Subject: Small race-car quadcopter for next season

Hello,

We sell toys to a large retail chain, and each year they reopen the price. For next season they want a palm-sized indoor quadcopter with ducted rotors that looks like a single-seat racing car. It should fly, and also drive forwards along a hard floor or thin carpet. We expect to sell 200,000 a year.

Standing on the floor it must fit a tray pocket 130 mm long, 95 mm wide and 40 mm high. It may weigh 32 g ready to fly. We want 0.09 hours of flight from one charge at 3.7 V, about 14 W at full throttle, and 2 g to spare for stickers or a small light. Beginners will fly it, so it must hold its height by itself, and they must see at a glance which end is the front. It has to work with our 2.4 GHz handset at 30 m.

Children will crash it. The blades must be guarded all round from the side, and the craft must take a 15 N downward knock on the front or rear pair of ducts. It is used dry, at room temperature, and has to pass EN 71 and EN 62115. The battery comes out without tools for charging. Our repair desk must be able to change a worn motor without soldering.

Our aim is 7 US dollars ex works with the battery and without the handset, and the chain will ask for less the year after. Please design for a normal toy factory: plastics and rubber moulding, die casting, metal stamping, wire work, sheet forming, routing, printing and circuit assembly, with the usual local suppliers of motors, cells, connectors, fasteners and packaging.

Regards,
Product manager

## Design

**What 32 g and 0.09 hours ask for**

I aim at 27 g, so that 2 g of extras still leaves the craft under 32 g. Each rotor then carries 27 / 4 = 6.8 g in a hover. For control and climb I want about twice the weight in thrust.

Hover power falls as the rotors grow. The 95 mm pocket has to hold two ducts side by side, with a gap for the car's nose and tail. Propellers of 31 mm in 37.5 mm duct lips, on axes 45.2 mm apart, come to 82.7 mm. Propellers of 25 mm would need 31 / 25 = 1.24 times the power for the same lift. That cuts the flight to about 0.077 hours, and a gram or two saved on the ducts doesn't win it back. Ducts that fill the pocket would leave no room to pack the toy.

**Driving without wheels**

Driven wheels need a fifth motor and a gear train, which cost both grams and money. Upright rotors on skids give no forward push while the craft stands level. So all four rotors lean 18 degrees forward when it stands, and it slides on four skids.

With a friction of 0.3, it moves when T sin 18° = 0.3 (W − T cos 18°), at T = 0.5 W. It lifts off at 1.05 W, so there is a useful band of throttle for driving. The price is that the nose rises 18 degrees in a hover. The circuit board is therefore set square to the rotor axes, which keeps its gyro level in flight.

The rotor pairs stand 82 mm apart. Diagonal rotors turn the same way and the two diagonals turn opposite ways, so the torques cancel.

**Motors at this price**

Brushless motors last longer, but each needs a three-phase driver, and 7 dollars doesn't allow four. I take brushed coreless motors, 6 x 15 mm, with one MOSFET each. There are no gears; the propeller is pressed onto the 0.8 mm shaft.

The motor runs at 60,000 rpm unloaded on 3.7 V, so it gives about 3.7 / 6283 = 0.59 mN m per ampere. A hover needs an estimated 0.27 mN m, or 0.5 A, against 0.35 mN m continuous and 0.9 mN m peak. Twice the hover thrust needs 0.54 mN m, so full throttle is for bursts. The motor's two bronze bushes carry the rotor.

**Propellers**

They are injection-moulded PA6, which fills blades 0.6 to 0.7 mm thick with 0.3 mm edges. Thinner blades would drag less. Two moulds, one per hand, run in red and black. Red goes in front, and that shows the pilot which way the craft points.

The tips run in the flared mouth of the duct, about 1.4 mm from its wall. That gives away some thrust, but a slightly oval ring won't touch a blade. Near the hub the leading edges rise up to 0.45 mm above the flare. An upright edge of 0.6 mm therefore stands on each lip and hides them from the side, for about 0.15 g on all four ducts.

**One frame, pulled along the rotor axes**

Separate ducts on a chassis would add screws and joints exactly where crashes load them. With all rotor axes parallel, the ducts, motor sleeves, skids, rails and battery bay can come from one two-plate mould without slides. At 200,000 a year that suits the price.

I choose PP. ABS is stiffer but about 16% denser, over 1 g on a frame of roughly 7 g, and thin ABS struts crack sooner. The pull sets the shapes: faces taper by 0.6 degrees, and most places where the mould halves slide on each other lean 3 degrees. The sprue enters the front battery strap on the centre line and is drilled out.

Two deep rails run from the front ducts to the rear ones. The 15 N knock in front bends them most on their ramp, 14 mm behind the rotor axes. The moment is 210 N mm on two sections of about 1.3 x 5.7 mm (14 mm³), which gives 15 MPa. Local peaks are estimated at 23 MPa, against a yield of about 30.

**Holding motors that can be changed**

Each can is pressed from above into a sleeve, down to a shoulder. Three flats grip the 6 mm can: 5.88 mm across in the collar and 5.7 mm in the foot, where a slit lets the sleeve spring. There are no barbs, so the bore still leaves the mould.

The motor's plug measures 3.4 mm across its corners and drops through a 4.2 mm hole in the foot. The leads rise in the slit, click over a hook, and run in a 1.4 mm track under the arm to the board.

**Cell and battery bay**

A 250 mAh cell, four fifths used, gives 200 mAh / 2.1 A = 0.095 hours at 27 g. A 200 mAh cell saves about 1.5 g and still ends near 0.083 hours, so it fails.

The pack slides in from the rear. Its nose rests on a strap, and a moulded tongue lifts its tail against two shoes and hooks 1.5 mm up behind it. The tongue's stiffness is 3EI/L³, about 1.5 N/mm at 15 mm length, so it presses with about 0.7 N. Entry bends it by 2.1 mm, a strain of about 1.5%. Ahead of the shoes there is 1 mm above the cell for swelling. A screwed door would need a tool and add weight.

**Electronics**

A four-layer FR4 board carries the controller, 2.4 GHz radio, gyro and four motor switches. A barometer under open-cell foam holds the height. A quarter-wave copper wire is the antenna.

A jammed motor would draw 2.5 A from a full cell. The firmware holds each to 1.6 A and stops all four after 0.2 s. Four times 1.6 A is 6.4 A, within the cell's 7.5 A and the battery plug's 9 A. Each motor plug carries 1.6 A of its 2.5 A. The slide switch feeds only the 30 mA of electronics, so it can be small. Dry indoor use needs no seals.

**The car body**

An injection-moulded ABS shell of 0.8 mm weighs 0.84 mg/mm². PET sheet of 0.4 mm, vacuum-formed to about 0.32 mm, weighs 0.44 mg/mm². PET wins on mass and tool cost. A router trims it in a vacuum nest. That is slower than a trim die, and is the first place to look for savings.

**Assembly and repair**

1. Drill out the sprue, then drop each plug and its leads through a sleeve and press in the motor.
2. Screw down the finished board with three screws and push in the motor plugs.
3. Lower the shell and drive its two screws, which are the same as the board's.
4. Press on the propellers with the motors supported, then slide in the battery and plug it in from below.

To change a motor, take off its propeller and the shell, unplug it, free its leads from the track and hook, and push the can up from below.

**Check against the brief**

- Size: met, 118.1 x 82.7 x 34.5 mm.
- Mass: met by estimate without the changes below, 28 g, or 30 g with extras, which is 1 g over my aim; with them, still to be shown.
- Flight time: missed with 2 g of extras, at about 0.081 hours. Without them 0.090 hours are calculated at 28 g, with nothing in hand; to be tested. The cell must grow to at least 0.09 x 2.1 A x (30 / 27)^1.5 / 0.8 = 0.277 Ah, and further with each gram that the changes below add and with the thrust that they cost.
- Supply: 3.7 V met. Four motors at 1 A take 14.8 W at nominal voltage, slightly over 14 W unless the cell sags to 3.5 V; to be tested.
- Spare 2 g: 50 to 60 g of estimated thrust against 30 g; to be tested.
- Driving, height hold and 30 m range: to be tested. The motor sleeves end 1.1 mm above a hard floor; if they drag on thin carpet, the skids must grow.
- Front visible at a glance: met by the colours.
- Side guards: closed all round in a level hover as drawn, as the lips' upright edge ends 0.15 mm above the highest leading edge. The tolerances of frame, motor and propeller can use that up, so they have to be added up and the edge raised to suit. Missed on the floor, where the ducts lean 18 degrees: the front lips are about 17 mm high there and the blades behind them reach 26 mm, so a level finger gets in over the lips from the front, and under the rear rims from behind. The finger guards above and below must close these ways too.
- Fingers: missed from above and below, where the ducts are open. The finger tests of EN 71 matter; both standards are to be tested. Guards must keep children's fingers off the blades from above and below; their openings have to be worked out, and they cost thrust and grams. The upper ones must come off, since propellers and motors go in and out there.
- 15 N knock: met by estimate where the rails take it, between the ducts. Missed if it lands on the thin parts. The rear rims, counted without their upright edge, are estimated to yield from about 2.5 N each. A 1.4 mm strut with an 11.9 mm span reaches 30 MPa at about 1.4 N. They are thin to keep the air passage open and the frame light, but must be thickened until each duct bears half the knock, 7.5 N; the sections have to be worked out, and cost grams and thrust.
- Battery without tools, motor without solder: met by the sprung tongue and the motor plugs. But the pack, 17 x 32.5 x 7.5 mm, fits the small-parts cylinder, and EN 62115 may not let a child take out so small a battery this easily. That must be settled with the test house before release; the tongue may need a second catch.
- Dry indoor use: met, with no seals.
- 200,000 a year: the moulded parts suit it; the router's capacity is to be tested.
- Price: not costed, so neither 7 dollars nor less the year after is shown; both need a full costing before release. It is served by brushed motors, a mould without slides, two propeller moulds for four parts, and one kind of screw.

Other weak spots: forming thins the shell to 0.13 mm in places, and the mould still shuts at under 1 degree at the motor collars and hook pins, which will wear first. The sheet must be thicker if crashes split it there, and the mould needs exchangeable inserts at those spots.

**Open ducts, thin rims and a small cell**

The model that follows has none of these changes yet. All hold up its release: guards for children's fingers, rims, struts and cell for the knock and the flight time. Together they may add 2 g, from 30 to 32 g. At 32 g the cell must hold 0.09 x 2.1 A x (32 / 27)^1.5 / 0.8 = 0.305 Ah, before any loss of thrust. At 1.5 g per 50 mAh, those 55 mAh more weigh about 1.6 g. That leaves 0.4 g for guards, rims and struts, which will hardly be enough and has to be worked out first. The motors run short too: a hover at 32 g takes 0.27 x 32 / 27 = 0.32 of their 0.35 mN m before any loss of thrust, and 50 to 60 g is less than twice the weight. A stronger motor has to be considered with the cell.

design.py (build123d, millimetres) builds the pieces and their assembly, and ends with product, the parts list, where each made piece names the folder of its shop programs. Its other words: bodies: what moves as one, the first standing still; joins: how the copies of a body hold; joints: a tree, each at 0 in the pose drawn; holds_by: the pair that keeps a setting, or hand, or load; followers: pushed along until they touch; cables: drawn only; order: each copy with the way it comes from, and how far; show: about six seconds of the product at work; limbs: a latch, tab or flap that bends as part of its piece; yearly: how many are made in a year; spec: the ratings, loads, sizes and flows of such a product; drives: what moves each axis; tools: tool points with their payload; balances: it walks, flies, swims or balances. Part 1 of 2:

FILE: design.py
"""Palm-sized ducted quadcopter with a racing-car shell."""

import functools
import math
from bisect import bisect
from itertools import accumulate

from build123d import *


# Layout. Frame, shell and board are drawn in hover attitude: x to the craft's left, v rearward,
# w up the rotor axes, from the middle of the four duct lips. HOVER stands them on the floor.
LEAN = 18  # the rotors lean forward, and so push the craft along the floor
ROTOR_X = 22.6
WHEELBASE = 82
LIP_Z = 22  # duct centres above the floor
COS, SIN = math.cos(math.radians(LEAN)), math.sin(math.radians(LEAN))
ROTOR_V, ROTOR_W = WHEELBASE / 2 * COS, WHEELBASE / 2 * SIN
HOVER = Location((0, 0, LIP_Z), (LEAN, 0, 0))
LEFT, RIGHT, FRONT, REAR = 1, -1, -1, 1
CLOCKWISE, ANTICLOCKWISE = -1, 1
ROTORS = {  # side, end, hand, blade angle
    "front left": (LEFT, FRONT, CLOCKWISE, 19),
    "front right": (RIGHT, FRONT, ANTICLOCKWISE, 17),
    "rear right": (RIGHT, REAR, CLOCKWISE, 55),
    "rear left": (LEFT, REAR, ANTICLOCKWISE, 82),
}
DRAFT = 0.6
SHUT_OFF_ANGLE = 3  # where the halves of the frame's mould slide onto each other

# Duct; heights from its lip, at the foot of the upright edge
LIP_R, LIP_EDGE, LIP_T, LIP_LAND = 18.75, 0.35, 0.6, 0.6
LIP_RISE = 0.6  # the upright edge, which hides the blades' leading edges from the side
THROAT_R, THROAT_W = 16.25, -3.6
DUCT_H, DUCT_WALL = 6.5, 0.75
STRUT_D, STRUT_W, STRUT_ANGLE = 1.4, -5.7, 60
ARM_WIDTH, ARM_H, ARM_ROUND = 2.3, 1.8, 0.9
WINDOW_BOX, WINDOW_REACH = 3.8, 10.6  # the wide part of the arm stands out toward the middle of the craft
WINDOW_WALL, WINDOW_FROM, WINDOW_TO = 0.7, 4.9, 9.8
CLIP_AT, CLIP_WIDTH, CLIP_GAP = 8.1, 1.6, 1.1  # hook under the window
CLIP_TIP = 0.6  # its upturned tip; the leads click in over it one by one
TRACK_WIDTH = 1.4  # wire track under the arm
COLLAR_R, COLLAR_W, COLLAR_FOOT = 4.4, -2.9, -7.3
SLEEVE_R, SLEEVE_FOOT_R, SLEEVE_END_R, SLEEVE_END_W = 4, 3.7, 2.8, -21.1  # its foot takes the landings, and stands 0.8 below the leads
SLEEVE_HOLE, SLEEVE_FUNNEL = 4.2, 0.5  # the motor's plug drops through it
SLEEVE_SLIT = (1.6, 3.1)  # at its head and foot: it holds the leads and lets the sleeve spring
SLEEVE_BORE = (5.95, 6.25)  # at the shoulder and at the mouth
SLEEVE_FLATS, SLEEVE_LAND = (5.7, 5.88), 3  # three flats grip the 6 mm can, on a straight land in the slit foot and one in the closed collar
SLEEVE_LEAD_IN, SLEEVE_LEAD_ANGLE = 0.8, 25
SKID_TOP, SKID_FOOT = (-133, -70), (-129, -83)  # from and to, in degrees round a left duct
SKID_W, SKID_FOOT_R, SKID_WALL = -20, 15.4, 0.85

WEB_T, WEB_DROP, WEB_OFFSET, WEB_REACH = 1.1, 3.5, 8, 8.5  # webs between the ducts of a pair
BED_W = -0.5  # where they meet the lips
WIRE_GATE = 6.6  # the leads leave the tracks here, and rise between the webs
RAIL_X, RAIL_KINK_V = 9.7, 20
RAIL = [(5.5, -40, 1.4), (5.5, -36.3, 1.4), (7.3, -31, 1.6), (RAIL_X, -RAIL_KINK_V, 1.7), (RAIL_X, 3, 1.7), (RAIL_X, RAIL_KINK_V, 2.1),
        (7.3, 31, 2.3), (5.5, 36.3, 2), (5.5, 40, 2)]  # x, v, thickness at the front lips' level: each rail runs along both ducts to their arms
DECK_W, DECK_TO = -3.6, 9  # the board's seat on the rails
FRONT_RAMP, REAR_RAMP = [(-29.5, ROTOR_W - WEB_DROP), (-25, 1.5)], [(25.5, -13.4), (28.5, -13.5), (30.2, -ROTOR_W - WEB_DROP)]  # v, w: the rails pass under the shell's edge
KEEL_DEPTH = 6  # of the rails below the front ducts, at their cross web
BULKHEAD_V, BULKHEAD_T = -8, 1
TIE_W, TIE_H = -10, 6.5  # a web just behind the rails' rear kink
POST_D, POST_H, PILOT_D, PILOT_DEPTH = 3.2, 4.6, (1.16, 1.04), 4.6  # the pilot hole at its mouth and its floor
BOARD_POSTS = [(0, BULKHEAD_V), (RAIL_X, 4.5), (-RAIL_X, 4.5)]  # the left one takes the push on the battery socket
SEATS = [(-ROTOR_V - WEB_OFFSET, 15.55, 4.4), (38.2, -9.1, 4.7)]  # shell screws at nose and tail: v, w, seat diameter
SEAT_WALL = 0.37  # what forming leaves of the sheet there

# Shell. Its lines are given as it stands on the floor: (y, half width, height)
SHELL_WALL = 0.32  # forming leaves 0.13 to 0.4 mm of the sheet; the wall is drawn at the mean
SPINE = [(-58, 2.6, 15.6), (-56.2, 2.6, 15.8), (-55.3, 2.5, 19), (-54.3, 2.5, 19.9), (-49.5, 2.5, 21.9), (-43, 2.5, 24.1), (-35.5, 3, 25.8), (-29.5, 3.7, 26.8), (-23, 5, 27.7),
         (-14, 6.4, 28.3), (-4, 7.5, 28.7), (5, 6.5, 28.7), (13, 4.7, 28.3), (20, 2.8, 27.6), (28, 2.3, 26.3), (37, 2.1, 24.5), (40, 2, 23.8), (42.5, 2, 21.9), (46, 2, 21.7)]
LEDGE = [(-58, 3.5, 15.3), (-56.2, 3.5, 15.4), (-55.3, 3.3, 17.7), (-54.3, 3.3, 18.8), (-49.5, 3.3, 20.9), (-43, 3.4, 23.1), (-35, 4.3, 24.9), (-29, 5.4, 25.9), (-22.5, 6.8, 26.8),
         (-14.5, 8.6, 27.3), (-4, 10.1, 27.6), (6, 8.7, 27.6), (16, 5.7, 27), (24, 3.7, 26), (35, 3.1, 24), (40, 2.9, 22.9), (42.5, 2.9, 21.6), (46, 2.9, 21.4)]
FOOT = [(-58, 4.3, 15.2), (-55.3, 4.1, 15.3), (-54.1, 3.9, 16.7), (-48, 3.8, 18.9), (-42, 4, 21.3), (-35, 4.9, 22.7), (-29, 6, 23.2), (-20, 8, 23.4), (-12.5, 9.9, 23.3),
        (-1, 11.6, 23), (12, 10.2, 22), (23, 6.8, 21), (32, 4.6, 20.5), (40, 3.7, 21.1), (46, 3.7, 21.2)]
CREASE = [(-58, 10.2, 15.2), (-55.3, 9.7, 15.3), (-54.1, 8.8, 17.4), (-50, 5.7, 19), (-46, 4.8, 19.9), (-42, 4.9, 21), (-35, 5.8, 22.4), (-28.5, 7.1, 23), (-19.5, 9.9, 23.6), (-13.5, 13.1, 23.8),
          (-8.5, 17, 23.6), (-3, 18.8, 23.2), (6, 18.2, 21.6), (15, 17, 19.2), (22, 14.5, 17.5), (28, 10, 17.9), (34, 6.2, 19.7), (40, 4.8, 20.9), (46, 4.8, 21)]
SHOULDER = [(-58, 11.8, 15.1), (-55.3, 11.3, 15.2), (-54.1, 10.4, 16.2), (-50, 7.3, 17.7), (-46, 6, 19), (-42, 6, 20), (-35, 6.9, 20.8), (-28, 8.5, 20), (-22, 10.7, 18.4), (-15, 14.7, 17.8),
            (-10, 19.1, 17.8), (-6.5, 22.4, 17.9), (-1.5, 23.9, 18.2), (6, 23.2, 17.8), (12.5, 21, 17.4), (17, 19.4, 17), (22, 17.2, 16.4), (28, 12.5, 16.8), (34, 8, 18.5), (40, 6.2, 20), (46, 6.2, 20.2)]
SKIRT = [(-58, 13, 15), (-55.3, 12.7, 15), (-50, 8.5, 15), (-45, 7.2, 15), (-35, 7.9, 14.5), (-28, 9.4, 12), (-22, 11.3, 9.5), (-15.5, 14.8, 8.5), (-11, 18.8, 8.5), (-7, 22.7, 8.5), (-2, 24.3, 8.5),
         (6, 24.2, 10), (12.5, 22.2, 12.8), (17, 20.5, 15), (22, 18.4, 15.4), (28, 14, 15.6), (34, 9.5, 17), (40, 7.6, 18.5), (46, 7.6, 18.8)]
# Cockpit and headrest: (y, half width, rise above the spine)
KEEL = [(-23.6, 0, 0), (-22.3, 0, 1.7), (-20.9, 0, 1.7), (-17.4, 0, -1.7), (-12, 0, -2), (-7, 0, -3.1), (-4.4, 0, -2.4), (-2.9, 0, 0.8), (-1.7, 0, 5.8), (1, 0, 5.6), (9.8, 0, 3.9), (15, 0, 0.7), (19, 0, 0)]
TUB = [(-23.6, 0.8, 0), (-22.2, 0.9, 1.7), (-20.8, 1.1, 1.7), (-17.3, 1.4, -1.6), (-12, 2.3, -1.8), (-7.6, 2.7, -2.1), (-5.2, 2.4, -1.2), (-3.4, 1.9, 1.4), (-1.9, 1.4, 5.7), (1, 1, 5.5), (9.8, 0.7, 3.8),
       (15, 0.6, 0.7), (19, 0.6, 0)]
RIM = [(-23.4, 1.7, 0), (-21.9, 1.8, 1.7), (-19, 2.4, 1.7), (-8, 4.1, 1.7), (-5.8, 3.9, 1.9), (-4, 3.2, 3.7), (-2.3, 2.4, 5.5), (1, 2.1, 5.4), (9.8, 1.4, 3.7), (15, 1.2, 0.7), (19, 1.1, 0)]
COWL = [(-22.8, 2.7, 0), (-21, 3.2, 1.6), (-18, 3.9, 1.7), (-7.5, 5.7, 1.7), (-5.6, 5.7, 1.9), (-2.2, 3.8, 5.1), (1, 3.4, 4.9), (9.8, 2.3, 3.5), (15, 1.9, 0.6), (19, 1.7, 0)]
COWL_FOOT = [(-23, 3.5, 0), (-18, 4.5, 0), (-5.5, 6.5, 0), (-2, 6.2, 0), (5, 4.9, 0), (12, 3.5, 0), (19, 2.3, 0)]
BLENDS = [0.7, 0.5, 0.6, 0.3, 0.4, 0.3, 0.6, 0.7, 0.8, 2.5, 0.5]  # at each line, from the tub outward
SECTIONS, APRON_X, APRON_Z, BODY_FOOT_Z = 130, 32, 7.5, 3  # the body runs out into an apron, which is trimmed off
CHEVRONS = [(-26.1, -27.6, -32, 3.3), (-32.8, -34.1, -37.8, 2.3), (-39.1, -40, -42, 1.4)]  # y of the barbs, notch and point; half width
CHEVRON_DEPTH, CHEVRON_DRAFT, CHEVRON_BARB = (1, 0.45), 12, 0.5  # depth at the barbs and at the point
LOUVRES = [(5.4, -1), (4.9, 2.2), (4.4, 5.4)]  # x, y of the scallops in the headrest's flanks
LOUVRE_R, LOUVRE_Z, LOUVRE_DRAFT = 0.8, 30.3, 10
SEAT_DRAFT, SEAT_H, SHELL_HOLE = 6, 4.5, 2
TRIM = [(2.9, -55.7, 0.8), (4, -54.9, 3.2), (9.4, -54.7, 1), (11.6, -52.4, 0.5), (11.6, -25.6, 0.5), (15.8, -19.6, 20), (23.7, -11.5, 2), (25, -4, 12), (24.7, 2.4, 12), (22.7, 9.6, 8), (21.3, 13.6, 1),
        (17, 24, 0.5), (7, 36, 0.5), (2.2, 41.6, 2.5)]  # x, v, corner radius
TRIM_PLAY = 0.3  # round the duct lips

# Propeller; heights from the duct's lip
HUB_D, HUB_FOOT, HUB_SHOULDER, HUB_TOP, HUB_WALL = 6.9, -2.5, 0.5, 3.4, 0.85
DIMPLE_D, DIMPLE_DEPTH, PIP_D = 2.3, 0.6, 0.5
BOSS_D, HUB_BORE, HUB_FLATS = 2.3, 0.86, 0.72  # three flats in the bore are crushed by the 0.8 mm shaft
TRAILING_EDGE, EDGE_LAND = -1.8, 0.3  # blades and edges are the thinnest that fill in nylon
BLADE = [(2, 2.4, -2.1, 0.1, 0.7), (4.3, 3.6, -2.2, 0.2, 0.7), (7, 4, -2.2, 0.3, 0.7), (10.6, 3.4, -1.9, 0, 0.7), (15.3, 1.9, -1.5, -0.6, 0.6)]  # radius, leading edge, heights of both edges, thickness
TIP_CORNER = 0.6
CAMBER = 0.06

# Coreless motor 6 x 15; heights from its front face
MOTOR_W = -3.4  # below the duct's lip
MOTOR_D, MOTOR_L, CAN_WALL, NOSE_D, NOSE_H = 6, 15, 0.3, 2.2, 0.5
SHAFT_D, SHAFT_OUT = 0.8, 4.5
MAGNET_D, MAGNET_FROM, MAGNET_TO = 4.2, -10.5, -0.6
BUSH_D, BUSH_L = 1.7, 1.4
COIL_D, COIL_WALL, COIL_FROM, COIL_TO = 5.1, 0.3, -11.5, -1
COMMUTATOR_D, COMMUTATOR_END = 1.5, -13.4
CAP_FROM, CAP_TO = -14.6, -11.9
LEAD_D, LEAD_BEND = 0.65, 2  # 28 AWG

# Flanged cross-head screw 1.4 x 4
SCREW_D, SCREW_L, SCREW_PITCH = 1.4, 4, 0.45
FLANGE_D, FLANGE_T, HEAD_D, HEAD_H = 4.2, 0.3, 2.6, 1.2

# Flight board, its connectors and what else it carries
BOARD_T, BOARD_HOLE, BOARD_CORNER = 0.8, 1.6, 1
BOARD_OUTLINE = [(9, -16), (15.6, -12), (16.8, 1.5), (10.1, 7.3), (6.1, 16)]
MOTOR_PITCH = 1.2  # Molex Pico-EZmate 78171 socket and 78172 plug, which mate from above
MOTOR_SOCKET, MOTOR_SOCKET_FLOOR = (4.2, 4.5, 1.55), 0.35  # width, depth, height
MOTOR_PLUG, MOTOR_KEY = (3.2, 3.3, 1.2), 0.4
SOCKET_X, SOCKET_V = 2.8, 13.2
POWER_PITCH, POWER_PIN, POWER_PIN_HOLE = 2, 1, 1.2  # BT2.0 board socket and the battery's plug
POWER_SOCKET, POWER_PLUG, POWER_PLUG_IN = (6, 3.8, 8), (4.8, 2.6, 8.5), 4.8
POWER_AT = (13.6, -0.5)  # it points down beside the left rail, and fingers take the plug below the shell's skirt
SWITCH_AT, ANTENNA_AT = (-13, -2.5), (-12, -10.4)
SWITCH_BODY, SWITCH_LEVER, SWITCH_TRAVEL = (8.5, 3.7, 3.5), (2, 1.5, 5), 2
SWITCH_PITCH, SWITCH_PIN, SWITCH_PIN_HOLE = 2.5, (0.6, 0.4), 0.9
PIN_L = 2
PLUG_GRIP = 0.04
ANTENNA_D, ANTENNA_HOLE, ANTENNA_LEGS, ANTENNA_BEND = 0.5, 0.6, (5.6, 7.5, 19), 1.5  # a quarter wave at 2.4 GHz
BARO_AT, FOAM_SIZE, FOAM_T, FOAM_CORNER = (12.2, -8.4), 5, 3, 0.8  # the barometer dents the foam by a third

# Battery 751730; it lies level with the floor
CELL_W, CELL_L, CELL_T, CELL_Y, CELL_Z = 17, 30, 7.5, -12.6, 3.3
CELL_EDGE, CELL_FOLD = 1.5, 1  # the pouch's long edges and its folded nose
GUARD_L, POWER_LEAD_D, POWER_LEAD_BEND = 2.5, 1.2, 3.6  # protection board under tape, and 22 AWG leads
PACK_END, PACK_TOP = CELL_Y + CELL_L + GUARD_L, CELL_Z + CELL_T

# Battery bay; profiles are (y, z) from the floor, spans are along v. The pack's nose lies on a strap. A tongue lifts its taped end against
# two shoes and hooks behind it, so that a thin or a swollen cell only tilts a little. Behind the side walls its flanks are free to pinch.
BELLY_Z, BELLY_FROM = 1.3, -15
PINCH = [(6.5, BELLY_Z), (8.5, 8), (12, PACK_TOP), (35, PACK_TOP + 0.6)]  # the rails' lower edge from the end of the side walls on
BAY_X, SWELL = 9.3, 1  # half the bay's width at the top, and the room over the cell
SPAN_DEPTH = 20  # the spans and the tongue's width hold this far down, at the tongue's root
STOP_H, STOP_T = 4, 0.9
STRAP_SPAN, STRAP_T = (-19, -10.9), 1.1
SPRUE_V, SPRUE_HOLE = -14.3, 3.5  # the frame is fed in the middle of this strap, and the sprue drilled out
STRAP = [(-16, CELL_Z), (-8.5, CELL_Z), (-3.5, 2.3)]  # its top, with a lead-in
SHOE_SPAN, SHOE_X, SHOE_T = (9.4, 17), 5.5, 1
SHOE = [(12, PACK_TOP), (17, PACK_TOP), (22, PACK_TOP + 1.8)]  # its underside, with a lead-in
ROOT_SPAN, ROOT_Y, ROOT_T, ROOT_GUSSET = (-5.1, -0.8), 5.5, 1.5, 1.5  # the strap that the tongue grows from
TONGUE_END, TONGUE_X, TONGUE_T = 18.8, 4.7, 1.15
PRELOAD, PACK_PLAY = 0.6, 0.6  # the tongue is drawn as moulded, this far into the pack; play behind the pack
HOOK_H, HOOK_LAND, HOOK_RAMP = 1.5, 0.8, 6  # the entry ramp is also a thumb tab
HOOK_HOLD, HOOK_ENTRY = 65, 30  # its faces in degrees

UP = (Align.CENTER, Align.CENTER, Align.MIN)
DOWN = (Align.CENTER, Align.CENTER, Align.MAX)


def duct_place(side, end):
    return Pos(side * ROTOR_X, end * ROTOR_V, -end * ROTOR_W)


def hover(y, z):
    """(v, w) of a point that is given from the floor."""
    return y * COS + (z - LIP_Z) * SIN, (z - LIP_Z) * COS - y * SIN


def level(z):
    """The plane at this height above the floor."""
    return Plane(HOVER.inverse() * Pos(0, 0, z))


def both_sides(half):
    return [*half, *[(-x, *rest) for x, *rest in half[::-1]]]


def side_prism(points, width=120):
    """A side view (v, w), drawn out across the craft."""
    with BuildPart() as prism:
        with BuildSketch(Plane.YZ):
            Polygon(*points, align=None)
        extrude(amount=width / 2, both=True)
    return prism.part


def turned(points):
    """A profile (radius, height), revolved."""
    with BuildPart() as solid:
        with BuildSketch(Plane.XZ):
            Polygon(*points, align=None)
        revolve(axis=Axis.Z)
    return solid.part


# Frame

def skid(inside=0, outside=0, shorter=0):
    """The duct's front wall, carried down to the floor. The mould asks for it grown or shrunk."""
    with BuildPart() as runner:
        for w, radius, wall, (start, end) in ((-DUCT_H, THROAT_R, DUCT_WALL, SKID_TOP), (SKID_W, SKID_FOOT_R, SKID_WALL, SKID_FOOT)):
            with BuildSketch(Plane.XY.offset(w)):
                with BuildLine():
                    inner, outer = [CenterArc((0, 0), r, start + shorter, end - start - 2 * shorter) for r in (radius - inside, radius + wall + outside)]
                    Line(inner @ 0, outer @ 0)
                    Line(inner @ 1, outer @ 1)
                make_face()
        loft(ruled=True)
        split(bisect_by=level(0), keep=Keep.TOP)
    return runner.part


def sleeve_slit():
    """The slit in a left sleeve, on the side of its arm."""
    head, foot = SLEEVE_SLIT
    with BuildPart() as slit:
        with BuildSketch(Plane.YZ.offset(-COLLAR_R - 1)):
            Polygon(*both_sides([(foot / 2, SLEEVE_END_W - 0.1), (head / 2, COLLAR_FOOT - 0.1)]), align=None)
        extrude(amount=COLLAR_R, dir=(1, 0, 0))
    return slit.part


def sleeve_bore():
    """The motor's seat: lead-in, three flats, shoulder, and a funnel to the hole in the foot."""
    seat, (foot, mouth), hole = MOTOR_W - MOTOR_L, SLEEVE_BORE, SLEEVE_HOLE / 2
    with BuildPart() as bore:
        add(turned([(0, COLLAR_W), (0, SLEEVE_END_W), (hole + 0.1, SLEEVE_END_W), (hole, seat - SLEEVE_FUNNEL), (hole + SLEEVE_FUNNEL, seat), (foot / 2, seat), (mouth / 2, COLLAR_W)]))
        for size, land in zip(SLEEVE_FLATS, ((SLEEVE_END_W, seat + SLEEVE_LAND), (COLLAR_W - SLEEVE_LAND, COLLAR_W))):
            for w in land:
                with BuildSketch(Plane.XY.offset(w)):
                    RegularPolygon(size / 2, 3, major_radius=False, rotation=180)
        loft(ruled=True, mode=Mode.INTERSECT)
        with Locations((0, 0, COLLAR_W)):
            throat = SLEEVE_FLATS[1] / 2 - 0.05
            Cone(throat, throat + SLEEVE_LEAD_IN * math.tan(math.radians(SLEEVE_LEAD_ANGLE)), SLEEVE_LEAD_IN, align=DOWN)
    return bore.part


@functools.cache
def duct():
    """A left duct with its struts, motor sleeve and skid."""
    outer, seat, arm_top = THROAT_R + DUCT_WALL, MOTOR_W - MOTOR_L, ARM_H - DUCT_H
    with BuildPart() as unit:
        with BuildSketch(Plane.XZ):
            with BuildLine():
                Polyline((THROAT_R, THROAT_W), (THROAT_R, -DUCT_H), (outer, -DUCT_H), (outer + 0.05, THROAT_W))
                RadiusArc((outer + 0.05, THROAT_W), (LIP_R, -LIP_T), 5)
                edge = LIP_R - 0.01  # the upright edge tapers upward
                Line((LIP_R, -LIP_T), (edge, LIP_RISE - LIP_EDGE))
                RadiusArc((edge, LIP_RISE - LIP_EDGE), (edge - LIP_EDGE, LIP_RISE), -LIP_EDGE)
                Polyline((edge - LIP_EDGE, LIP_RISE), (LIP_R - LIP_LAND + 0.01, LIP_RISE), (LIP_R - LIP_LAND, 0))
                RadiusArc((LIP_R - LIP_LAND, 0), (THROAT_R, THROAT_W), -5)
            make_face()
        revolve(axis=Axis.Z)
        add(skid())
        for angle in (STRUT_ANGLE, -STRUT_ANGLE):
            with Locations(Rot(0, 0, angle) * Location((0, 0, STRUT_W), (0, 90, 0))):
                Cylinder(STRUT_D / 2, THROAT_R + DUCT_WALL / 2, align=UP)
        # motor sleeve with its collar
        add(turned([(0, COLLAR_W), (0, SLEEVE_END_W), (SLEEVE_END_R, SLEEVE_END_W), (SLEEVE_FOOT_R, seat), (SLEEVE_R, COLLAR_FOOT), (COLLAR_R - 0.05, -DUCT_H - 0.2), (COLLAR_R, STRUT_W),
                    (COLLAR_R - 0.05, arm_top + 0.2), (SLEEVE_R, arm_top + 0.7), (SLEEVE_R - 0.1, COLLAR_W)]))
        add([sleeve_bore(), sleeve_slit()], mode=Mode.SUBTRACT)
    return unit.part


@functools.cache
def arm():
    """The arm of the front left duct: round-backed."""
    edge, inner = -ARM_WIDTH / 2, WINDOW_WALL - ARM_WIDTH / 2
    floor, tip = -DUCT_H - CLIP_GAP, inner + TRACK_WIDTH
    with BuildPart() as beam:
        for width, radius, reach in ((ARM_WIDTH, ARM_ROUND, THROAT_R + DUCT_WALL / 2), (WINDOW_BOX, 0.4, WINDOW_REACH)):
            with BuildSketch(Plane.YZ.offset(-reach)) as section:
                with Locations((edge, -DUCT_H)):
                    Rectangle(width, ARM_H, align=Align.MIN)
                fillet(section.vertices().group_by(Axis.Y)[-1], radius)
            extrude(amount=reach - SLEEVE_BORE[1] / 2 - 0.2)
        with Locations((-WINDOW_TO, inner, -DUCT_H)):
            Box(WINDOW_TO - WINDOW_FROM, WINDOW_BOX - 2 * WINDOW_WALL, ARM_H, align=Align.MIN, mode=Mode.SUBTRACT)
        with BuildSketch(Plane.YZ.offset(-CLIP_AT)):
            Polygon((edge, -DUCT_H), (edge, floor - WINDOW_WALL), (tip + CLIP_TIP, floor - WINDOW_WALL), (tip + CLIP_TIP, floor + CLIP_TIP), (tip, floor + CLIP_TIP),
                    (tip, floor), (inner, floor), (inner, -DUCT_H), align=None)
        extrude(amount=CLIP_WIDTH / 2, both=True)
    return beam.part


def at_duct(shape, side, end):
    """A shape of the front left duct, mirrored into another one."""
    shape = shape if side == LEFT else shape.mirror(Plane.YZ)
    return duct_place(side, FRONT) * shape if end == FRONT else duct_place(side, REAR) * shape.mirror(Plane.XZ)


def duct_bed(depth=25):
    """The cone under a duct's lip, which webs and rails rise to."""
    return turned([(0, BED_W), (0, -depth), (LIP_R + 0.05 + 0.012 * (depth + BED_W), -depth), (LIP_R + 0.05, BED_W)])


def duct_room():
    """The air passage, out to the middle of the duct's wall."""
    middle = THROAT_R + DUCT_WALL / 2
    return turned([(0, 1), (0, -DUCT_H), (middle, -DUCT_H), (middle + 0.05, THROAT_W), (middle + 0.55, -1.8), (LIP_R - LIP_LAND + 0.1, -LIP_EDGE), (LIP_R - LIP_LAND + 0.1, 1)])


def top_line():
    """Side view of the chassis' upper edge: front webs, ramp, the board's seat, ramp, rear webs."""
    return [(-80, FRONT_RAMP[0][1]), *FRONT_RAMP, (-RAIL_KINK_V, DECK_W), (DECK_TO, DECK_W), *REAR_RAMP, (80, REAR_RAMP[-1][1])]


def belly_line():
    """Side view of the chassis' lower edge: from the front arms down to the bay's side walls, up over the pack's tail, and on to the rear arms."""
    front, rear, arms = ROTOR_W - DUCT_H, -ROTOR_W - DUCT_H, ROTOR_V - ARM_WIDTH
    bay = [hover(y, z) for y, z in ((BELLY_FROM, BELLY_Z), *PINCH)]
    return [(-80, front), (-arms, front), (WEB_OFFSET - ROTOR_V, front - KEEL_DEPTH), *bay, (arms, rear), (80, rear)]


def well(*steps):
    """A block in the battery bay that narrows downward, from its steps (half width, v). The mould's upper half comes down in it:
    its outer flanks form the rails, and its other faces shut on the lower half."""
    with BuildPart() as block:
        with BuildSketch():
            Polygon(*both_sides(steps), align=None)
            offset(amount=SPAN_DEPTH * math.tan(math.radians(SHUT_OFF_ANGLE)), kind=Kind.INTERSECTION)
        extrude(amount=-30, taper=SHUT_OFF_ANGLE)
        with BuildSketch():
            Rectangle(2 * steps[0][0], WHEELBASE)
        extrude(amount=-30, taper=DRAFT, mode=Mode.INTERSECT)
    return block.part


def across(half_width, span):
    return [(half_width, v) for v in span]


def raised(line, rise):
    return [(y, z + rise) for y, z in line]


def tongue_lines():
    """Top and underside of the tongue, from its root to the end of its hook. It stays below the pouch, and presses on the taped end."""
    knee, pad = Vector(CELL_Y + CELL_L, CELL_Z), Vector(PACK_END + PACK_PLAY, CELL_Z + PRELOAD)
    crest = pad + Vector(HOOK_H / math.tan(math.radians(HOOK_HOLD)), HOOK_H)
    brow = crest + Vector(HOOK_LAND, 0)
    tip = brow + Vector(HOOK_RAMP, 0).rotate(Axis.Z, -HOOK_ENTRY)
    root = [(-1, BELLY_Z), (ROOT_Y, BELLY_Z)]
    top, under = (knee, pad, crest, brow, tip), (knee - Vector(0, TONGUE_T), pad + Vector(0.7, -TONGUE_T), brow - Vector(0, TONGUE_T + 0.1), tip - Vector(0, 0.6))
    return [*raised(root, ROOT_T), *[(p.X, p.Y) for p in top]], [*root, *[(p.X, p.Y) for p in under]]


def shelves():
    """What holds the battery, each with its top, its underside and the well that it is cut to: front strap, tongue, shoes."""
    neck = ROOT_SPAN[1]
    tongue_plan = [*across(RAIL_X, ROOT_SPAN), (TONGUE_X + ROOT_GUSSET, neck), (TONGUE_X, neck + ROOT_GUSSET), (TONGUE_X, TONGUE_END)]
    return [(STRAP, raised(STRAP, -STRAP_T), well(*across(RAIL_X, STRAP_SPAN))), (*tongue_lines(), well(*tongue_plan)), (raised(SHOE, SHOE_T), SHOE, well(*across(RAIL_X, SHOE_SPAN)))]


def battery_bay():
    stop_v, stop_w = hover(CELL_Y, CELL_Z)
    with BuildPart() as bay:
        for top, under, block in shelves():
            with BuildPart():
                add(block)
                add(side_prism([hover(y, z) for y, z in (*top, *under[::-1])]), mode=Mode.INTERSECT)
        with BuildPart(mode=Mode.SUBTRACT):  # the gap between the shoes
            add(well(*across(SHOE_X, (0, RAIL_KINK_V))))
            split(bisect_by=level(PACK_TOP - 1), keep=Keep.TOP)
        add(side_prism([(stop_v, stop_w - 0.3), (stop_v - 0.05, stop_w + STOP_H), (stop_v - STOP_T + 0.05, stop_w + STOP_H), (stop_v - STOP_T, stop_w - 0.1)], 2 * RAIL_X))
        with Locations((0, SPRUE_V)):
            Hole(SPRUE_HOLE / 2)
    return bay.part


def chassis():
    """Rails, webs, bulkhead, the board's posts and the battery bay; all of them taper downward."""
    with BuildPart() as deck:
        with BuildSketch(Plane.XY.offset(DECK_W)):
            with Locations((0, BULKHEAD_V)):
                Rectangle(2 * RAIL_X, BULKHEAD_T)
        extrude(amount=-POST_H + 0.2, taper=DRAFT)
        with Locations(*[(x, v, DECK_W) for x, v in BOARD_POSTS]):
            Cone(POST_D / 2 - 0.1, POST_D / 2, POST_H, align=DOWN)
        with BuildPart(mode=Mode.SUBTRACT):
            add(well(*across(POST_D, STRAP_SPAN[1:] + ROOT_SPAN[:1])))
            split(bisect_by=level(PACK_TOP + SWELL), keep=Keep.BOTTOM)
    with BuildPart() as body:
        for side in (LEFT, RIGHT):
            with BuildSketch(Plane.XY.offset(ROTOR_W)):
                Polygon(*[(side * x + t / 2, v) for x, v, t in RAIL], *[(side * x - t / 2, v) for x, v, t in RAIL[::-1]], align=None)
            extrude(amount=40, dir=(0, 0, -1), taper=DRAFT)
        for span in (STRAP_SPAN, ROOT_SPAN, SHOE_SPAN):  # over each shelf the rails' inner faces lean the other way
            add(well(*across(RAIL_X, span)))
            add(well(*across(BAY_X, span)), mode=Mode.SUBTRACT)
        for end, offset, thick in ((FRONT, -WEB_OFFSET, WEB_T), (FRONT, 0, ARM_WIDTH), (FRONT, WEB_OFFSET, WEB_T), (REAR, -WEB_OFFSET, WEB_T), (REAR, 0, ARM_WIDTH)):
            with BuildSketch(Plane.XY.offset(-end * ROTOR_W)):
                with Locations((0, end * ROTOR_V + offset)):
                    Rectangle(2 * WEB_REACH, thick)
            extrude(amount=-DUCT_H, taper=DRAFT)
        with BuildSketch(Plane.XY.offset(TIE_W)):
            with Locations((0, RAIL_KINK_V + WEB_T)):
                Rectangle(2 * RAIL_X, WEB_T)
        extrude(amount=-TIE_H, taper=DRAFT)
        with BuildPart(mode=Mode.SUBTRACT):
            add(side_prism([*top_line(), (80, 30), (-80, 30)]))
            with Locations(*[duct_place(side, end) for side, end, *_ in ROTORS.values()]):
                add(duct_bed(), mode=Mode.SUBTRACT)
                add(duct_room())
        add(side_prism([*belly_line(), (80, -40), (-80, -40)]), mode=Mode.SUBTRACT)
        add([deck.part, battery_bay()])
    return body.part


@functools.cache
def make_frame():
    with BuildPart() as frame:
        add(chassis())
        for side, end, *_ in ROTORS.values():
            add([duct_place(side, end) * (duct() if side == LEFT else duct().mirror(Plane.YZ)), at_duct(arm(), side, end)])
        # posts for the shell
        tops = [(0, v, w - SEAT_WALL) for v, w, _ in SEATS]
        for (x, v, w), end in zip(tops, (FRONT, REAR)):
            foot = -end * ROTOR_W - WEB_DROP
            with Locations((x, v, foot)):
                Cone(POST_D / 2, POST_D / 2 - 0.1, w - foot, align=UP)
                Cone(POST_D / 2 - 0.1, POST_D / 2, 1.5, align=DOWN)
        # pilot holes with a lead-in
        for spots, depth in ((tops, PILOT_DEPTH), ([(x, v, DECK_W) for x, v in BOARD_POSTS], PILOT_DEPTH - BOARD_T)):
            with Locations(*spots):
                add(turned([(0, 0), (0, -depth), (PILOT_D[1] / 2, -depth), (PILOT_D[0] / 2, -0.25), (SCREW_D / 2 + 0.1, 0)]), mode=Mode.SUBTRACT)
        # wire tracks under the arms, and their gates toward the board
        for end in (FRONT, REAR):
            with Locations((0, end * ROTOR_V, -end * ROTOR_W + STRUT_W)):
                Box(2 * (ROTOR_X - CLIP_AT) - CLIP_WIDTH - 0.2, TRACK_WIDTH, 1, align=DOWN, mode=Mode.SUBTRACT)
                with Locations((0, -end * ARM_WIDTH / 2)):
                    Box(WIRE_GATE, ARM_WIDTH, 1, align=DOWN, mode=Mode.SUBTRACT)
    return frame.part


# Shell

def on_line(line, y):
    """A line's half width and height at y. It passes through its rows and never overshoots them."""
    y = min(max(y, line[0][0]), line[-1][0])
    k = min(bisect([row[0] for row in line], y), len(line) - 1) - 1
    step = line[k + 1][0] - line[k][0]
    t = (y - line[k][0]) / step

    def slope(row, i):
        p, q = [(line[j + 1][i] - line[j][i]) / (line[j + 1][0] - line[j][0]) if 0 <= j < len(line) - 1 else 0 for j in (row - 1, row)]
        return 2 * p * q / (p + q) * step if p * q > 0 else 0

    return [(1 - t) ** 2 * ((1 + 2 * t) * line[k][i] + t * slope(k, i)) + t * t * ((3 - 2 * t) * line[k + 1][i] + (t - 1) * slope(k + 1, i)) for i in (1, 2)]


def shell_corners(y):
    """Half a section, from the middle out: cockpit, spine, step, ledge, side pod, skirt, apron."""
    spine, ledge, *pod = [on_line(line, y) for line in (SPINE, LEDGE, FOOT, CREASE, SHOULDER, SKIRT)]
    cockpit = [on_line(line, y) for line in (KEEL, TUB, RIM, COWL, COWL_FOOT)]
    cockpit = [(min(x, spine[0] - margin), spine[1] + rise) for (x, rise), margin in zip(cockpit, (0, 1.3, 1.05, 0.8, 0.55))]  # its lines run out inside the spine
    step = (spine[0] + 0.35 * (ledge[0] - spine[0]), spine[1] + 0.8 * (ledge[1] - spine[1]))
    return [Vector(x, y, z) for x, z in (*cockpit, spine, step, ledge, *pod, (APRON_X, APRON_Z))]


def shell_section(y, inset):
    """The section at y, set in square to the skin, with each corner blended."""
    corners = shell_corners(y)
    along = [b - a for a, b in zip(shell_corners(y - 0.2), shell_corners(y + 0.2))]
    strips = [b - a for a, b in zip(corners, corners[1:])]
    normals = [(a.cross(way).normalized(), b.cross(way).normalized()) for a, b, way in zip([Vector(1, 0, 0), *strips], [Vector(1, 0, 0), *strips[1:], strips[-1]], along)]
    shifts = [(a + b) * (inset / max(1 + a.dot(b), 1)) for a, b in normals]
    corners = [p - Vector(s.X, s.Y * (SPINE[0][0] < y < SPINE[-1][0]), s.Z) for p, s in zip(corners, shifts)]
    half = []
    for before, corner, after, blend in zip(corners, corners[1:], corners[2:], BLENDS):
        start, end = [corner + (other - corner) * min(blend / (other - corner).length, 0.33) for other in (before, after)]
        half += [start, corner, end]
    half += [half[-1] + (corners[-1] - half[-1]) * (k / 8) ** 2 for k in range(1, 9)]  # across the apron in growing steps
    poles = [*[Vector(-p.X, p.Y, p.Z) for p in half[::-1]], corners[0], *half]
    skin = Edge.make_bspline(poles, [0, 0, 0, *range(len(poles) - 2), *[len(poles) - 3] * 3], 3)
    foot = [poles[-1], *[Vector(p.X, p.Y, BODY_FOOT_Z - inset) for p in (poles[-1], poles[0])], poles[0]]
    return Wire([skin, *[Edge.make_line(a, b) for a, b in zip(foot, foot[1:])]])


@functools.cache
def shell_stations():
    """Where the sections stand: closer together where the body is steep."""
    ys = [SPINE[0][0] + (SPINE[-1][0] - SPINE[0][0]) * k / 2000 for k in range(2001)]
    rows = [shell_corners(y) for y in ys]
    run = [0, *accumulate(max((q - p).length for p, q in zip(a, b)) for a, b in zip(rows, rows[1:]))]
    return [ys[bisect(run, run[-1] * k / (SECTIONS - 1)) - 1] for k in range(SECTIONS - 1)] + ys[-1:]


def chevron(barb_y, notch_y, point_y, half_width, inset):
    """A V-shaped scoop in the spine, deepest at its barbs."""
    barb, point = [Vector(0, y, on_line(SPINE, y)[1] - depth - inset) for y, depth in zip((barb_y, point_y), CHEVRON_DEPTH)]
    floor = Plane(point, x_dir=(1, 0, 0), z_dir=Vector(1, 0, 0).cross(barb - point))
    length, notch = barb_y - point_y, notch_y - point_y
    with BuildPart() as scoop:
        with BuildSketch(floor) as plan:
            Polygon(*both_sides([(CHEVRON_BARB / 3, 0), (half_width, length - CHEVRON_BARB), (half_width - CHEVRON_BARB / 2, length), (CHEVRON_BARB, notch)]), align=None)
            if inset:
                offset(amount=inset, kind=Kind.INTERSECTION)
        extrude(plan.sketch, amount=1.6, taper=-CHEVRON_DRAFT)
    return scoop.part


@functools.cache
def shell_body(inset):
    """The car's body as one solid, this far inside the shell's outer face."""
    spread, flare = SEAT_H * math.tan(math.radians(SEAT_DRAFT)), SEAT_H * math.tan(math.radians(LOUVRE_DRAFT))
    with BuildPart() as body:
        add(Solid.make_loft([HOVER.inverse() * shell_section(y, inset) for y in shell_stations()]))
        add([HOVER.inverse() * chevron(*row, inset) for row in CHEVRONS], mode=Mode.SUBTRACT)
        with Locations(*[Pos(x, *hover(y, LOUVRE_Z)) * Pos(0, 0, -inset) for x, y in both_sides(LOUVRES)]):
            Cone(LOUVRE_R + inset, LOUVRE_R + inset + flare, SEAT_H, align=UP, mode=Mode.SUBTRACT)
        for v, w, d in SEATS:
            with Locations((0, v, w - SEAT_WALL if inset else w)):
                Cone(d / 2 - inset + spread, d / 2 - inset, SEAT_H, align=DOWN)
    return body.part


def shell_outline():
    """The trim line, seen along the rotor axes."""
    corners = both_sides(TRIM)
    with BuildSketch() as outline:
        Polygon(*[(x, v) for x, v, _ in corners], align=None)
        for x, v, radius in corners:
            fillet(outline.vertices().sort_by_distance((x, v, 0))[0], radius)
        with GridLocations(2 * ROTOR_X, 2 * ROTOR_V, 2, 2):
            Circle(LIP_R + TRIM_PLAY, mode=Mode.SUBTRACT)
    return outline.sketch


@functools.cache
def make_shell():
    with BuildPart() as shell:
        add(shell_body(0))
        extrude(shell_outline(), amount=30, both=True, mode=Mode.INTERSECT)
        add(shell_body(SHELL_WALL), mode=Mode.SUBTRACT)
        with Locations(*[(0, v, w) for v, w, _ in SEATS]):
            Hole(SHELL_HOLE / 2, 1)
    return shell.part


# Propellers

def blade_line(row, lift, thick):
    """Trailing edge, crest and leading edge of a blade's section, the edges raised by lift and the crest by thick."""
    _, leading, trailing_w, leading_w, _ = row
    crest = (trailing_w + leading_w) / 2 + CAMBER * (leading - TRAILING_EDGE)
    return (TRAILING_EDGE, trailing_w + lift), ((TRAILING_EDGE + leading) / 2, crest + thick), (leading, leading_w + lift)


def blade():
    """One blade of an anticlockwise propeller; the curved edge leads."""
    with BuildPart() as foil:
        for row in BLADE:
            upper, lower = [blade_line(row, way * EDGE_LAND / 2, way * row[-1] / 2) for way in (1, -1)]
            with BuildSketch(Plane.YZ.offset(row[0])):
                with BuildLine():
                    ThreePointArc(*upper)
                    Line(upper[-1], lower[-1])
                    ThreePointArc(*lower[::-1])
                    Line(lower[0], upper[0])
                make_face()
        loft()
        tip, leading = BLADE[-1][:2]
        with BuildSketch(Plane.XY.offset(HUB_FOOT)) as plan:  # rounded tip corners
            Polygon((0, -HUB_D / 2), (tip, TRAILING_EDGE), (tip, leading), (0, 2 * HUB_D), align=None)
            fillet(plan.vertices().group_by(Axis.X)[-1], TIP_CORNER)
        extrude(amount=HUB_TOP - HUB_FOOT, mode=Mode.INTERSECT)
    return foil.part


@functools.cache
def make_propeller_anticlockwise():
    radius, bore_end = HUB_D / 2, MOTOR_W + SHAFT_OUT
    with BuildPart() as propeller:
        with BuildSketch(Plane.XZ):
            with BuildLine():
                Polyline((0, HUB_TOP), (0, HUB_FOOT), (radius, HUB_FOOT), (radius, HUB_SHOULDER))
                TangentArc((radius, HUB_SHOULDER), (DIMPLE_D / 2, HUB_TOP), tangent=(-0.05, 1))
                RadiusArc((DIMPLE_D / 2, HUB_TOP), (PIP_D / 2, HUB_TOP - DIMPLE_DEPTH), 1.2)
                Polyline((PIP_D / 2, HUB_TOP - DIMPLE_DEPTH), (PIP_D / 2, HUB_TOP), (0, HUB_TOP))  # what is left of the gate
            make_face()
        revolve(axis=Axis.Z)
        with PolarLocations(0, 4):
            add(blade())
        # the hub is cored out round its boss
        inner = radius - HUB_WALL
        add(turned([(BOSS_D / 2, HUB_FOOT), (inner, HUB_FOOT), (inner - 0.05, HUB_SHOULDER + 0.3), (inner - 0.8, HUB_TOP - 1.3), (BOSS_D / 2 + 0.05, HUB_TOP - 1.3)]), mode=Mode.SUBTRACT)
        with BuildSketch(Plane.XY.offset(bore_end)):
            Circle(HUB_BORE / 2)
            RegularPolygon(HUB_FLATS / 2, 3, major_radius=False, mode=Mode.INTERSECT)
        extrude(amount=HUB_FOOT - bore_end, mode=Mode.SUBTRACT)
        with Locations((0, 0, HUB_FOOT)):
            Cone(HUB_BORE / 2 + 0.15, HUB_FLATS / 2 - 0.05, 0.45, align=UP, mode=Mode.SUBTRACT)  # lead-in
    return propeller.part


@functools.cache
def make_propeller_clockwise():
    with BuildPart() as propeller:
        mirror(make_propeller_anticlockwise(), Plane.XZ)
    return propeller.part


# Motor

def make_motor_can():
    """Drawn steel can, with the sleeve that carries magnet and bushes."""
    inner = MOTOR_D / 2 - CAN_WALL
    with BuildPart() as can:
        Cylinder(MOTOR_D / 2, MOTOR_L, align=DOWN)
        fillet(can.edges().group_by(Axis.Z)[-1], 0.4)
        chamfer(can.edges().group_by(Axis.Z)[0], 0.1)
        with Locations((0, 0, -CAN_WALL)):
            Cylinder(inner, MOTOR_L, align=DOWN, mode=Mode.SUBTRACT)
        with Locations((0, 0, NOSE_H)):
            Cylinder(NOSE_D / 2, NOSE_H - MAGNET_FROM, align=DOWN)
            Hole(BUSH_D / 2)
        with PolarLocations(MOTOR_D * 0.3, 3, 90):
            Hole(0.35, 0.6)
    return can.part


def make_motor_magnet():
    return turned([(NOSE_D / 2, MAGNET_FROM), (MAGNET_D / 2, MAGNET_FROM), (MAGNET_D / 2, MAGNET_TO), (NOSE_D / 2, MAGNET_TO)])


def make_motor_bush():
    return turned([(SHAFT_D / 2 + 0.02, 0), (BUSH_D / 2, 0), (BUSH_D / 2, BUSH_L), (SHAFT_D / 2 + 0.02, BUSH_L)])


def make_motor_brush_cap():
    inner = MOTOR_D / 2 - CAN_WALL
    with BuildPart() as cap:
        add(turned([(0, CAP_FROM), (inner, CAP_FROM), (inner, CAP_TO), (inner - 0.6, CAP_TO), (inner - 0.6, COMMUTATOR_END - 0.1), (0, COMMUTATOR_END - 0.1)]))
        with PolarLocations(COMMUTATOR_D / 2 + 0.07, 2):  # brushes
            with Locations((0, 0.7, COMMUTATOR_END + 0.8)):
                Box(0.1, 3, 0.7)
    return cap.part


def make_motor_shaft():
    with BuildPart() as shaft:
        with Locations((0, 0, COMMUTATOR_END)):
            Cylinder(SHAFT_D / 2, SHAFT_OUT - COMMUTATOR_END, align=UP)
        chamfer(shaft.edges().group_by(Axis.Z)[-1], 0.1)
    return shaft.part


def make_motor_coil():
    """Ironless copper basket on its disc, with the commutator."""
    outer, floor = COIL_D / 2, COIL_FROM + 0.6
    return turned([(SHAFT_D / 2, COMMUTATOR_END), (COMMUTATOR_D / 2, COMMUTATOR_END), (COMMUTATOR_D / 2, COIL_FROM), (outer, COIL_FROM), (outer, COIL_TO), (outer - COIL_WALL, COIL_TO),
                   (outer - COIL_WALL, floor), (BUSH_D / 2, floor), (BUSH_D / 2, MAGNET_FROM - 0.05), (SHAFT_D / 2, MAGNET_FROM - 0.05)])


def make_screw():
    with BuildPart() as screw:
        add(turned([(0, -SCREW_L), (SCREW_D / 4, -SCREW_L), (SCREW_D / 2, 0.6 - SCREW_L), (SCREW_D / 2, 0), (FLANGE_D / 2, 0), (FLANGE_D / 2, FLANGE_T), (0, FLANGE_T)]))
        Cylinder(HEAD_D / 2, HEAD_H, align=UP)
        fillet(screw.edges().group_by(Axis.Z)[-1], 0.6)
        for turn in (20, 110):  # cross recess
            with BuildSketch(Plane.XZ.rotated((0, 0, turn))):
                Polygon((-0.9, HEAD_H), (-0.3, FLANGE_T), (0.3, FLANGE_T), (0.9, HEAD_H), align=None)
            extrude(amount=0.2, both=True, mode=Mode.SUBTRACT)
    return screw.part


# Electrics

BOARD = Pos(0, 0, DECK_W)
TOP_SIDE, UNDERSIDE = Pos(0, 0, BOARD_T), Rot(0, 180, 0)
MOTOR_SOCKETS = [Pos(side * SOCKET_X, end * SOCKET_V) * TOP_SIDE * Rot(0, 0, 0 if end == FRONT else 180) for side, end, *_ in ROTORS.values()]  # the leads leave toward their motors
POWER_PLACE = Pos(*POWER_AT) * UNDERSIDE

SWITCH_PLACE = Pos(*SWITCH_AT) * Rot(0, 0, 90) * UNDERSIDE
POWER_PINS = [(way * POWER_PITCH / 2, 0) for way in (-1, 1)]
SWITCH_PINS = [(way * SWITCH_PITCH, 0) for way in (-1, 0, 1)]
MOTOR_PLUG_PLACE = Pos(0, -(MOTOR_PLUG[1] + MOTOR_KEY) / 2, MOTOR_SOCKET_FLOOR)
POWER_PLUG_PLACE = Pos(0, 0, POWER_SOCKET[2] - POWER_PLUG_IN)


def board_outline():
    with BuildSketch() as outline:
        Polygon(*both_sides(BOARD_OUTLINE), align=None)
        fillet(outline.vertices(), BOARD_CORNER)
    return outline.sketch


def make_flight_board():
    with BuildPart() as board:
        extrude(board_outline(), amount=BOARD_T)
        with Locations(*BOARD_POSTS):
            Hole(BOARD_HOLE / 2)
        with Locations(ANTENNA_AT):
            Hole(ANTENNA_HOLE / 2)
        for place, pins, hole in ((POWER_PLACE, POWER_PINS, POWER_PIN_HOLE), (SWITCH_PLACE, SWITCH_PINS, SWITCH_PIN_HOLE)):
            with Locations(place):
                with Locations(*pins):
                    Hole(hole / 2)
    return board.part


def motor_plug_plan(grip=0):
    """The plug from above, with its key off centre on one end."""
    width, length, _ = MOTOR_PLUG
    with BuildSketch() as plan:
        Rectangle(width - grip, length, align=(Align.CENTER, Align.MIN))
        with Locations((width / 4, length)):
            Rectangle(2 * MOTOR_KEY, MOTOR_KEY, align=(Align.CENTER, Align.MIN))
    return plan.sketch


def make_motor_socket():
    with BuildPart() as socket:
        Box(*MOTOR_SOCKET, align=UP)
        extrude(MOTOR_PLUG_PLACE * motor_plug_plan(PLUG_GRIP), amount=MOTOR_SOCKET[2], mode=Mode.SUBTRACT)
        with Locations(MOTOR_PLUG_PLACE * Pos(0, 0, 0.2)):
            Box(MOTOR_PITCH + LEAD_D + 0.1, 2, MOTOR_SOCKET[2], align=UP, mode=Mode.SUBTRACT)  # the leads' way out
    return socket.part


def make_motor_plug():
    with BuildPart() as plug:
        extrude(motor_plug_plan(), amount=MOTOR_PLUG[2])
        chamfer(plug.edges().group_by(Axis.Z)[0].filter_by(Axis.Y).sort_by(SortBy.LENGTH)[-2:], 0.3)
    return plug.part


def make_power_socket():
    with BuildPart() as socket:
        Box(*POWER_SOCKET, align=UP)
        fillet(socket.edges().filter_by(Axis.Z), 0.6)
        with Locations(*POWER_PINS):
            Cylinder(POWER_PIN / 2, PIN_L, align=DOWN)
        with Locations(POWER_PLUG_PLACE):
            Box(POWER_PLUG[0] - PLUG_GRIP, *POWER_PLUG[1:], align=UP, mode=Mode.SUBTRACT)
            with Locations((0, POWER_SOCKET[1] / 2)):
                Box(1.1, 2, POWER_PLUG_IN, align=UP, mode=Mode.SUBTRACT)  # keyway
    return socket.part


def make_power_plug():
    width, depth, length = POWER_PLUG
    with BuildPart() as plug:
        Box(*POWER_PLUG, align=UP)
        chamfer(plug.faces().sort_by(Axis.Z)[0].edges(), 0.3)
        with Locations((0, depth / 2, 0.5)):
            Box(1, 1, length - 0.5, align=UP)  # key
        with Locations((0, 0, length)):
            Box(*POWER_SOCKET[:2], length - POWER_PLUG_IN - 0.1, align=DOWN)  # grip
    return plug.part


def make_switch_body():
    with BuildPart() as body:
        Box(*SWITCH_BODY, align=UP)
        with Locations((0, 0, SWITCH_BODY[2])):
            Box(SWITCH_LEVER[0] + SWITCH_TRAVEL, SWITCH_LEVER[1] + 0.2, 2, mode=Mode.SUBTRACT)
        with Locations(*SWITCH_PINS):
            Box(*SWITCH_PIN, PIN_L, align=DOWN)
    return body.part


def make_switch_lever():
    with BuildPart() as lever:
        with Locations((-SWITCH_TRAVEL / 2, 0, SWITCH_BODY[2] - 0.95)):
            Box(*SWITCH_LEVER[:2], SWITCH_LEVER[2] + 0.95, align=UP)
    return lever.part


def make_antenna():
    """Down through the board, out into the side pod, and back along it."""
    drop, out, back = ANTENNA_LEGS
    with BuildPart() as antenna:
        with BuildLine():
            FilletPolyline((0, 0, 0), (0, 0, -drop), (-out, 0, -drop), (-out, back, -drop), radius=ANTENNA_BEND)
        with BuildSketch():
            Circle(ANTENNA_D / 2)
        sweep()
    return antenna.part


def make_barometer_foam():
    with BuildPart() as foam:
        with BuildSketch():
            RectangleRounded(FOAM_SIZE, FOAM_SIZE, FOAM_CORNER)
        extrude(amount=FOAM_T)
    return foam.part


def make_battery_cell():
    with BuildPart() as cell:
        with Locations((0, CELL_L / 2)):
            Box(CELL_W, CELL_L, CELL_T, align=UP)
        fillet(cell.edges().filter_by(Axis.Y), CELL_EDGE)
        fillet(cell.faces().sort_by(Axis.Y)[0].edges(), CELL_FOLD)
    return cell.part


def make_battery_guard():
    with BuildPart() as guard:
        with Locations((0, CELL_L + GUARD_L / 2)):
            Box(CELL_W, GUARD_L, CELL_T, align=UP)
        fillet(guard.edges().filter_by(Axis.Y), CELL_EDGE)
    return guard.part


SEAT_OF = {name: HOVER * duct_place(side, end) for name, (side, end, *_) in ROTORS.items()}
MOTORS = [seat * Pos(0, 0, MOTOR_W) for seat in SEAT_OF.values()]
PROPELLERS = {name: SEAT_OF[name] * Rot(0, 0, angle) for name, (*_, angle) in ROTORS.items()}
ON_BOARD = HOVER * BOARD
BATTERY = Pos(0, CELL_Y, CELL_Z)

if __name__ == "__main__":
    can, magnet, bush, brush_cap, shaft, coil = make_motor_can(), make_motor_magnet(), make_motor_bush(), make_motor_brush_cap(), make_motor_shaft(), make_motor_coil()
    screw, motor_socket, motor_plug = make_screw(), make_motor_socket(), make_motor_plug()
    assembly = Compound(children=[
        HOVER * make_frame(),  # Frame-1
        HOVER * make_shell(),  # Shell-1
        PROPELLERS["front left"] * make_propeller_clockwise(),  # Red propeller clockwise-1
        PROPELLERS["front right"] * make_propeller_anticlockwise(),  # Red propeller anticlockwise-1
        PROPELLERS["rear right"] * make_propeller_clockwise(),  # Black propeller clockwise-1
        PROPELLERS["rear left"] * make_propeller_anticlockwise(),  # Black propeller anticlockwise-1
        *[place * can for place in MOTORS],  # Motor can
        *[place * magnet for place in MOTORS],  # Motor magnet
        *[place * Pos(0, 0, z) * bush for place in MOTORS for z in (NOSE_H - BUSH_L, MAGNET_FROM)],  # Motor bush
        *[place * brush_cap for place in MOTORS],  # Motor brush cap
        *[place * shaft for place in MOTORS],  # Motor shaft
        *[place * coil for place in MOTORS],  # Motor coil
        ON_BOARD * make_flight_board(),  # Flight board-1
        *[ON_BOARD * place * motor_socket for place in MOTOR_SOCKETS],  # Motor socket
        *[ON_BOARD * place * MOTOR_PLUG_PLACE * motor_plug for place in MOTOR_SOCKETS],  # Motor plug
        ON_BOARD * POWER_PLACE * make_power_socket(),  # Battery socket-1
        ON_BOARD * POWER_PLACE * POWER_PLUG_PLACE * make_power_plug(),  # Battery plug-1
        ON_BOARD * SWITCH_PLACE * make_switch_body(),  # Power switch-1
        ON_BOARD * SWITCH_PLACE * make_switch_lever(),  # Switch lever-1
        ON_BOARD * Pos(*ANTENNA_AT, BOARD_T + 0.4) * make_antenna(),  # Antenna-1
        ON_BOARD * Pos(*BARO_AT, BOARD_T) * make_barometer_foam(),  # Barometer foam-1
        *[ON_BOARD * Pos(x, v, BOARD_T) * screw for x, v in BOARD_POSTS],  # Board screw
        *[HOVER * Pos(0, v, w) * screw for v, w, _ in SEATS],  # Shell screw
        BATTERY * make_battery_cell(),  # Battery cell-1
        BATTERY * make_battery_guard(),  # Battery protection board-1
    ])


def point(place, *xyz):
    return [round(value, 3) for value in (place * Pos(*xyz)).position]


def way(place, *xyz):
    return [round(b - a, 3) for a, b in zip(place.position, (place * Pos(*xyz)).position)]


def route(place, stops):
    """Cable points, each with its heading."""
    return [["frame", point(place, *at), way(place, *Vector(heading).normalized())] for at, heading in stops]


def motor_lead(name, socket, lane):
    """From the brush cap round inside the sleeve's foot, up its slit, over the hook, along the track, up over the cross web and into the plug."""
    side, end, *_ = ROTORS[name]
    aside, cap, track = lane * (LEAD_D / 2 + 0.01), MOTOR_W + CAP_FROM, STRUT_W - LEAD_D / 2 - 0.1
    x, slit, hook = 1 + lane * LEAD_D * 0.55, (MOTOR_D + LEAD_D) / 2 + 0.1, WINDOW_WALL + (TRACK_WIDTH - ARM_WIDTH) / 2
    in_duct = [((slit - 2 * LEAD_BEND, 0, cap), (0, -1)), ((slit - LEAD_BEND, 0, cap - LEAD_BEND), (1, 0)), ((slit, 0, cap), (0, 1)), ((slit, 0, COLLAR_FOOT - 3.2), (0, 1)),
               ((slit + 2.3, hook / 2, COLLAR_FOOT - 0.4), (1, 0.45)), ((CLIP_AT, hook, -DUCT_H - CLIP_GAP / 2), (1, 0)), ((WINDOW_REACH, 0, -DUCT_H - 0.3), (1, 0.25)),
               ((WINDOW_REACH + 3, 0, track), (1, 0)), ((ROTOR_X - x - 2.3, 0, track), (1, 0))]
    pin, (_, plug_v, plug_w) = socket.position.X + side * lane * MOTOR_PITCH / 2, (BOARD * socket * MOTOR_PLUG_PLACE * Pos(0, 0, MOTOR_PLUG[2] / 2)).position
    in_body = [((side * x, end * (ROTOR_V - 2.3 - aside), track - end * ROTOR_W), (0, -end, 0)), ((side * x, end * (ROTOR_V - WEB_OFFSET), LEAD_D - WEB_DROP - end * ROTOR_W), (0, -end, 0.3 * (end == REAR))),
               ((pin, plug_v + end * 0.8, plug_w), (0, -end, 0)), ((pin, plug_v, plug_w), (0, -end, 0))]
    return route(SEAT_OF[name], [((-side * r, -end * (v + aside), w), (-side * inward, 0, up)) for (r, v, w), (inward, up) in in_duct]) + route(HOVER, in_body)


def battery_lead(lane):
    """From the protection board round beside the tongue, forward along the pack, and up into the plug."""
    plug = ON_BOARD * POWER_PLACE * POWER_PLUG_PLACE * Pos(lane * POWER_PITCH / 2, 0, POWER_PLUG[2])
    x, z, radius = plug.position.X, CELL_Z + CELL_T / 2, POWER_LEAD_BEND + (1 - lane) * POWER_PITCH / 2
    turn = [((x - 2 * radius, PACK_END, z), (0, 1, 0)), ((x - radius, PACK_END + radius, z), (1, 0, 0)), ((x, PACK_END, z), (0, -1, 0))]
    return route(Pos(), turn) + route(plug, [((0, POWER_LEAD_BEND, POWER_LEAD_BEND), (0, -1, 0)), ((0, 0, 0), (0, 0, -1))])


MOTOR = "coreless motor 6 x 15, shaft 0.8, 3.7 V 1 A, 60000 rpm without load"  # two of each hand, under one name
CELL = "lithium polymer pouch cell 751730, 3.7 V, 250 mAh, 30 C, with protection board and thermistor"
SWITCH = "sub-miniature slide switch SS12D00, 2 positions, 0.5 A"
SCREW = {"bought": "flanged cross-head tapping screw 1.4 x 4", "material": "steel", "finish": "blackened steel", "grams": 0.09,
         "threads": [{"male": True, "d": SCREW_D, "pitch": -SCREW_PITCH, "from": [0, 0, 0], "to": [0, 0, -SCREW_L]}]}
RED, BLACK = "#d8352c plastic", "#1c1d20 plastic"
PROPELLER_OF = dict(zip(ROTORS, ("Red propeller clockwise-1", "Red propeller anticlockwise-1", "Black propeller clockwise-1", "Black propeller anticlockwise-1")))
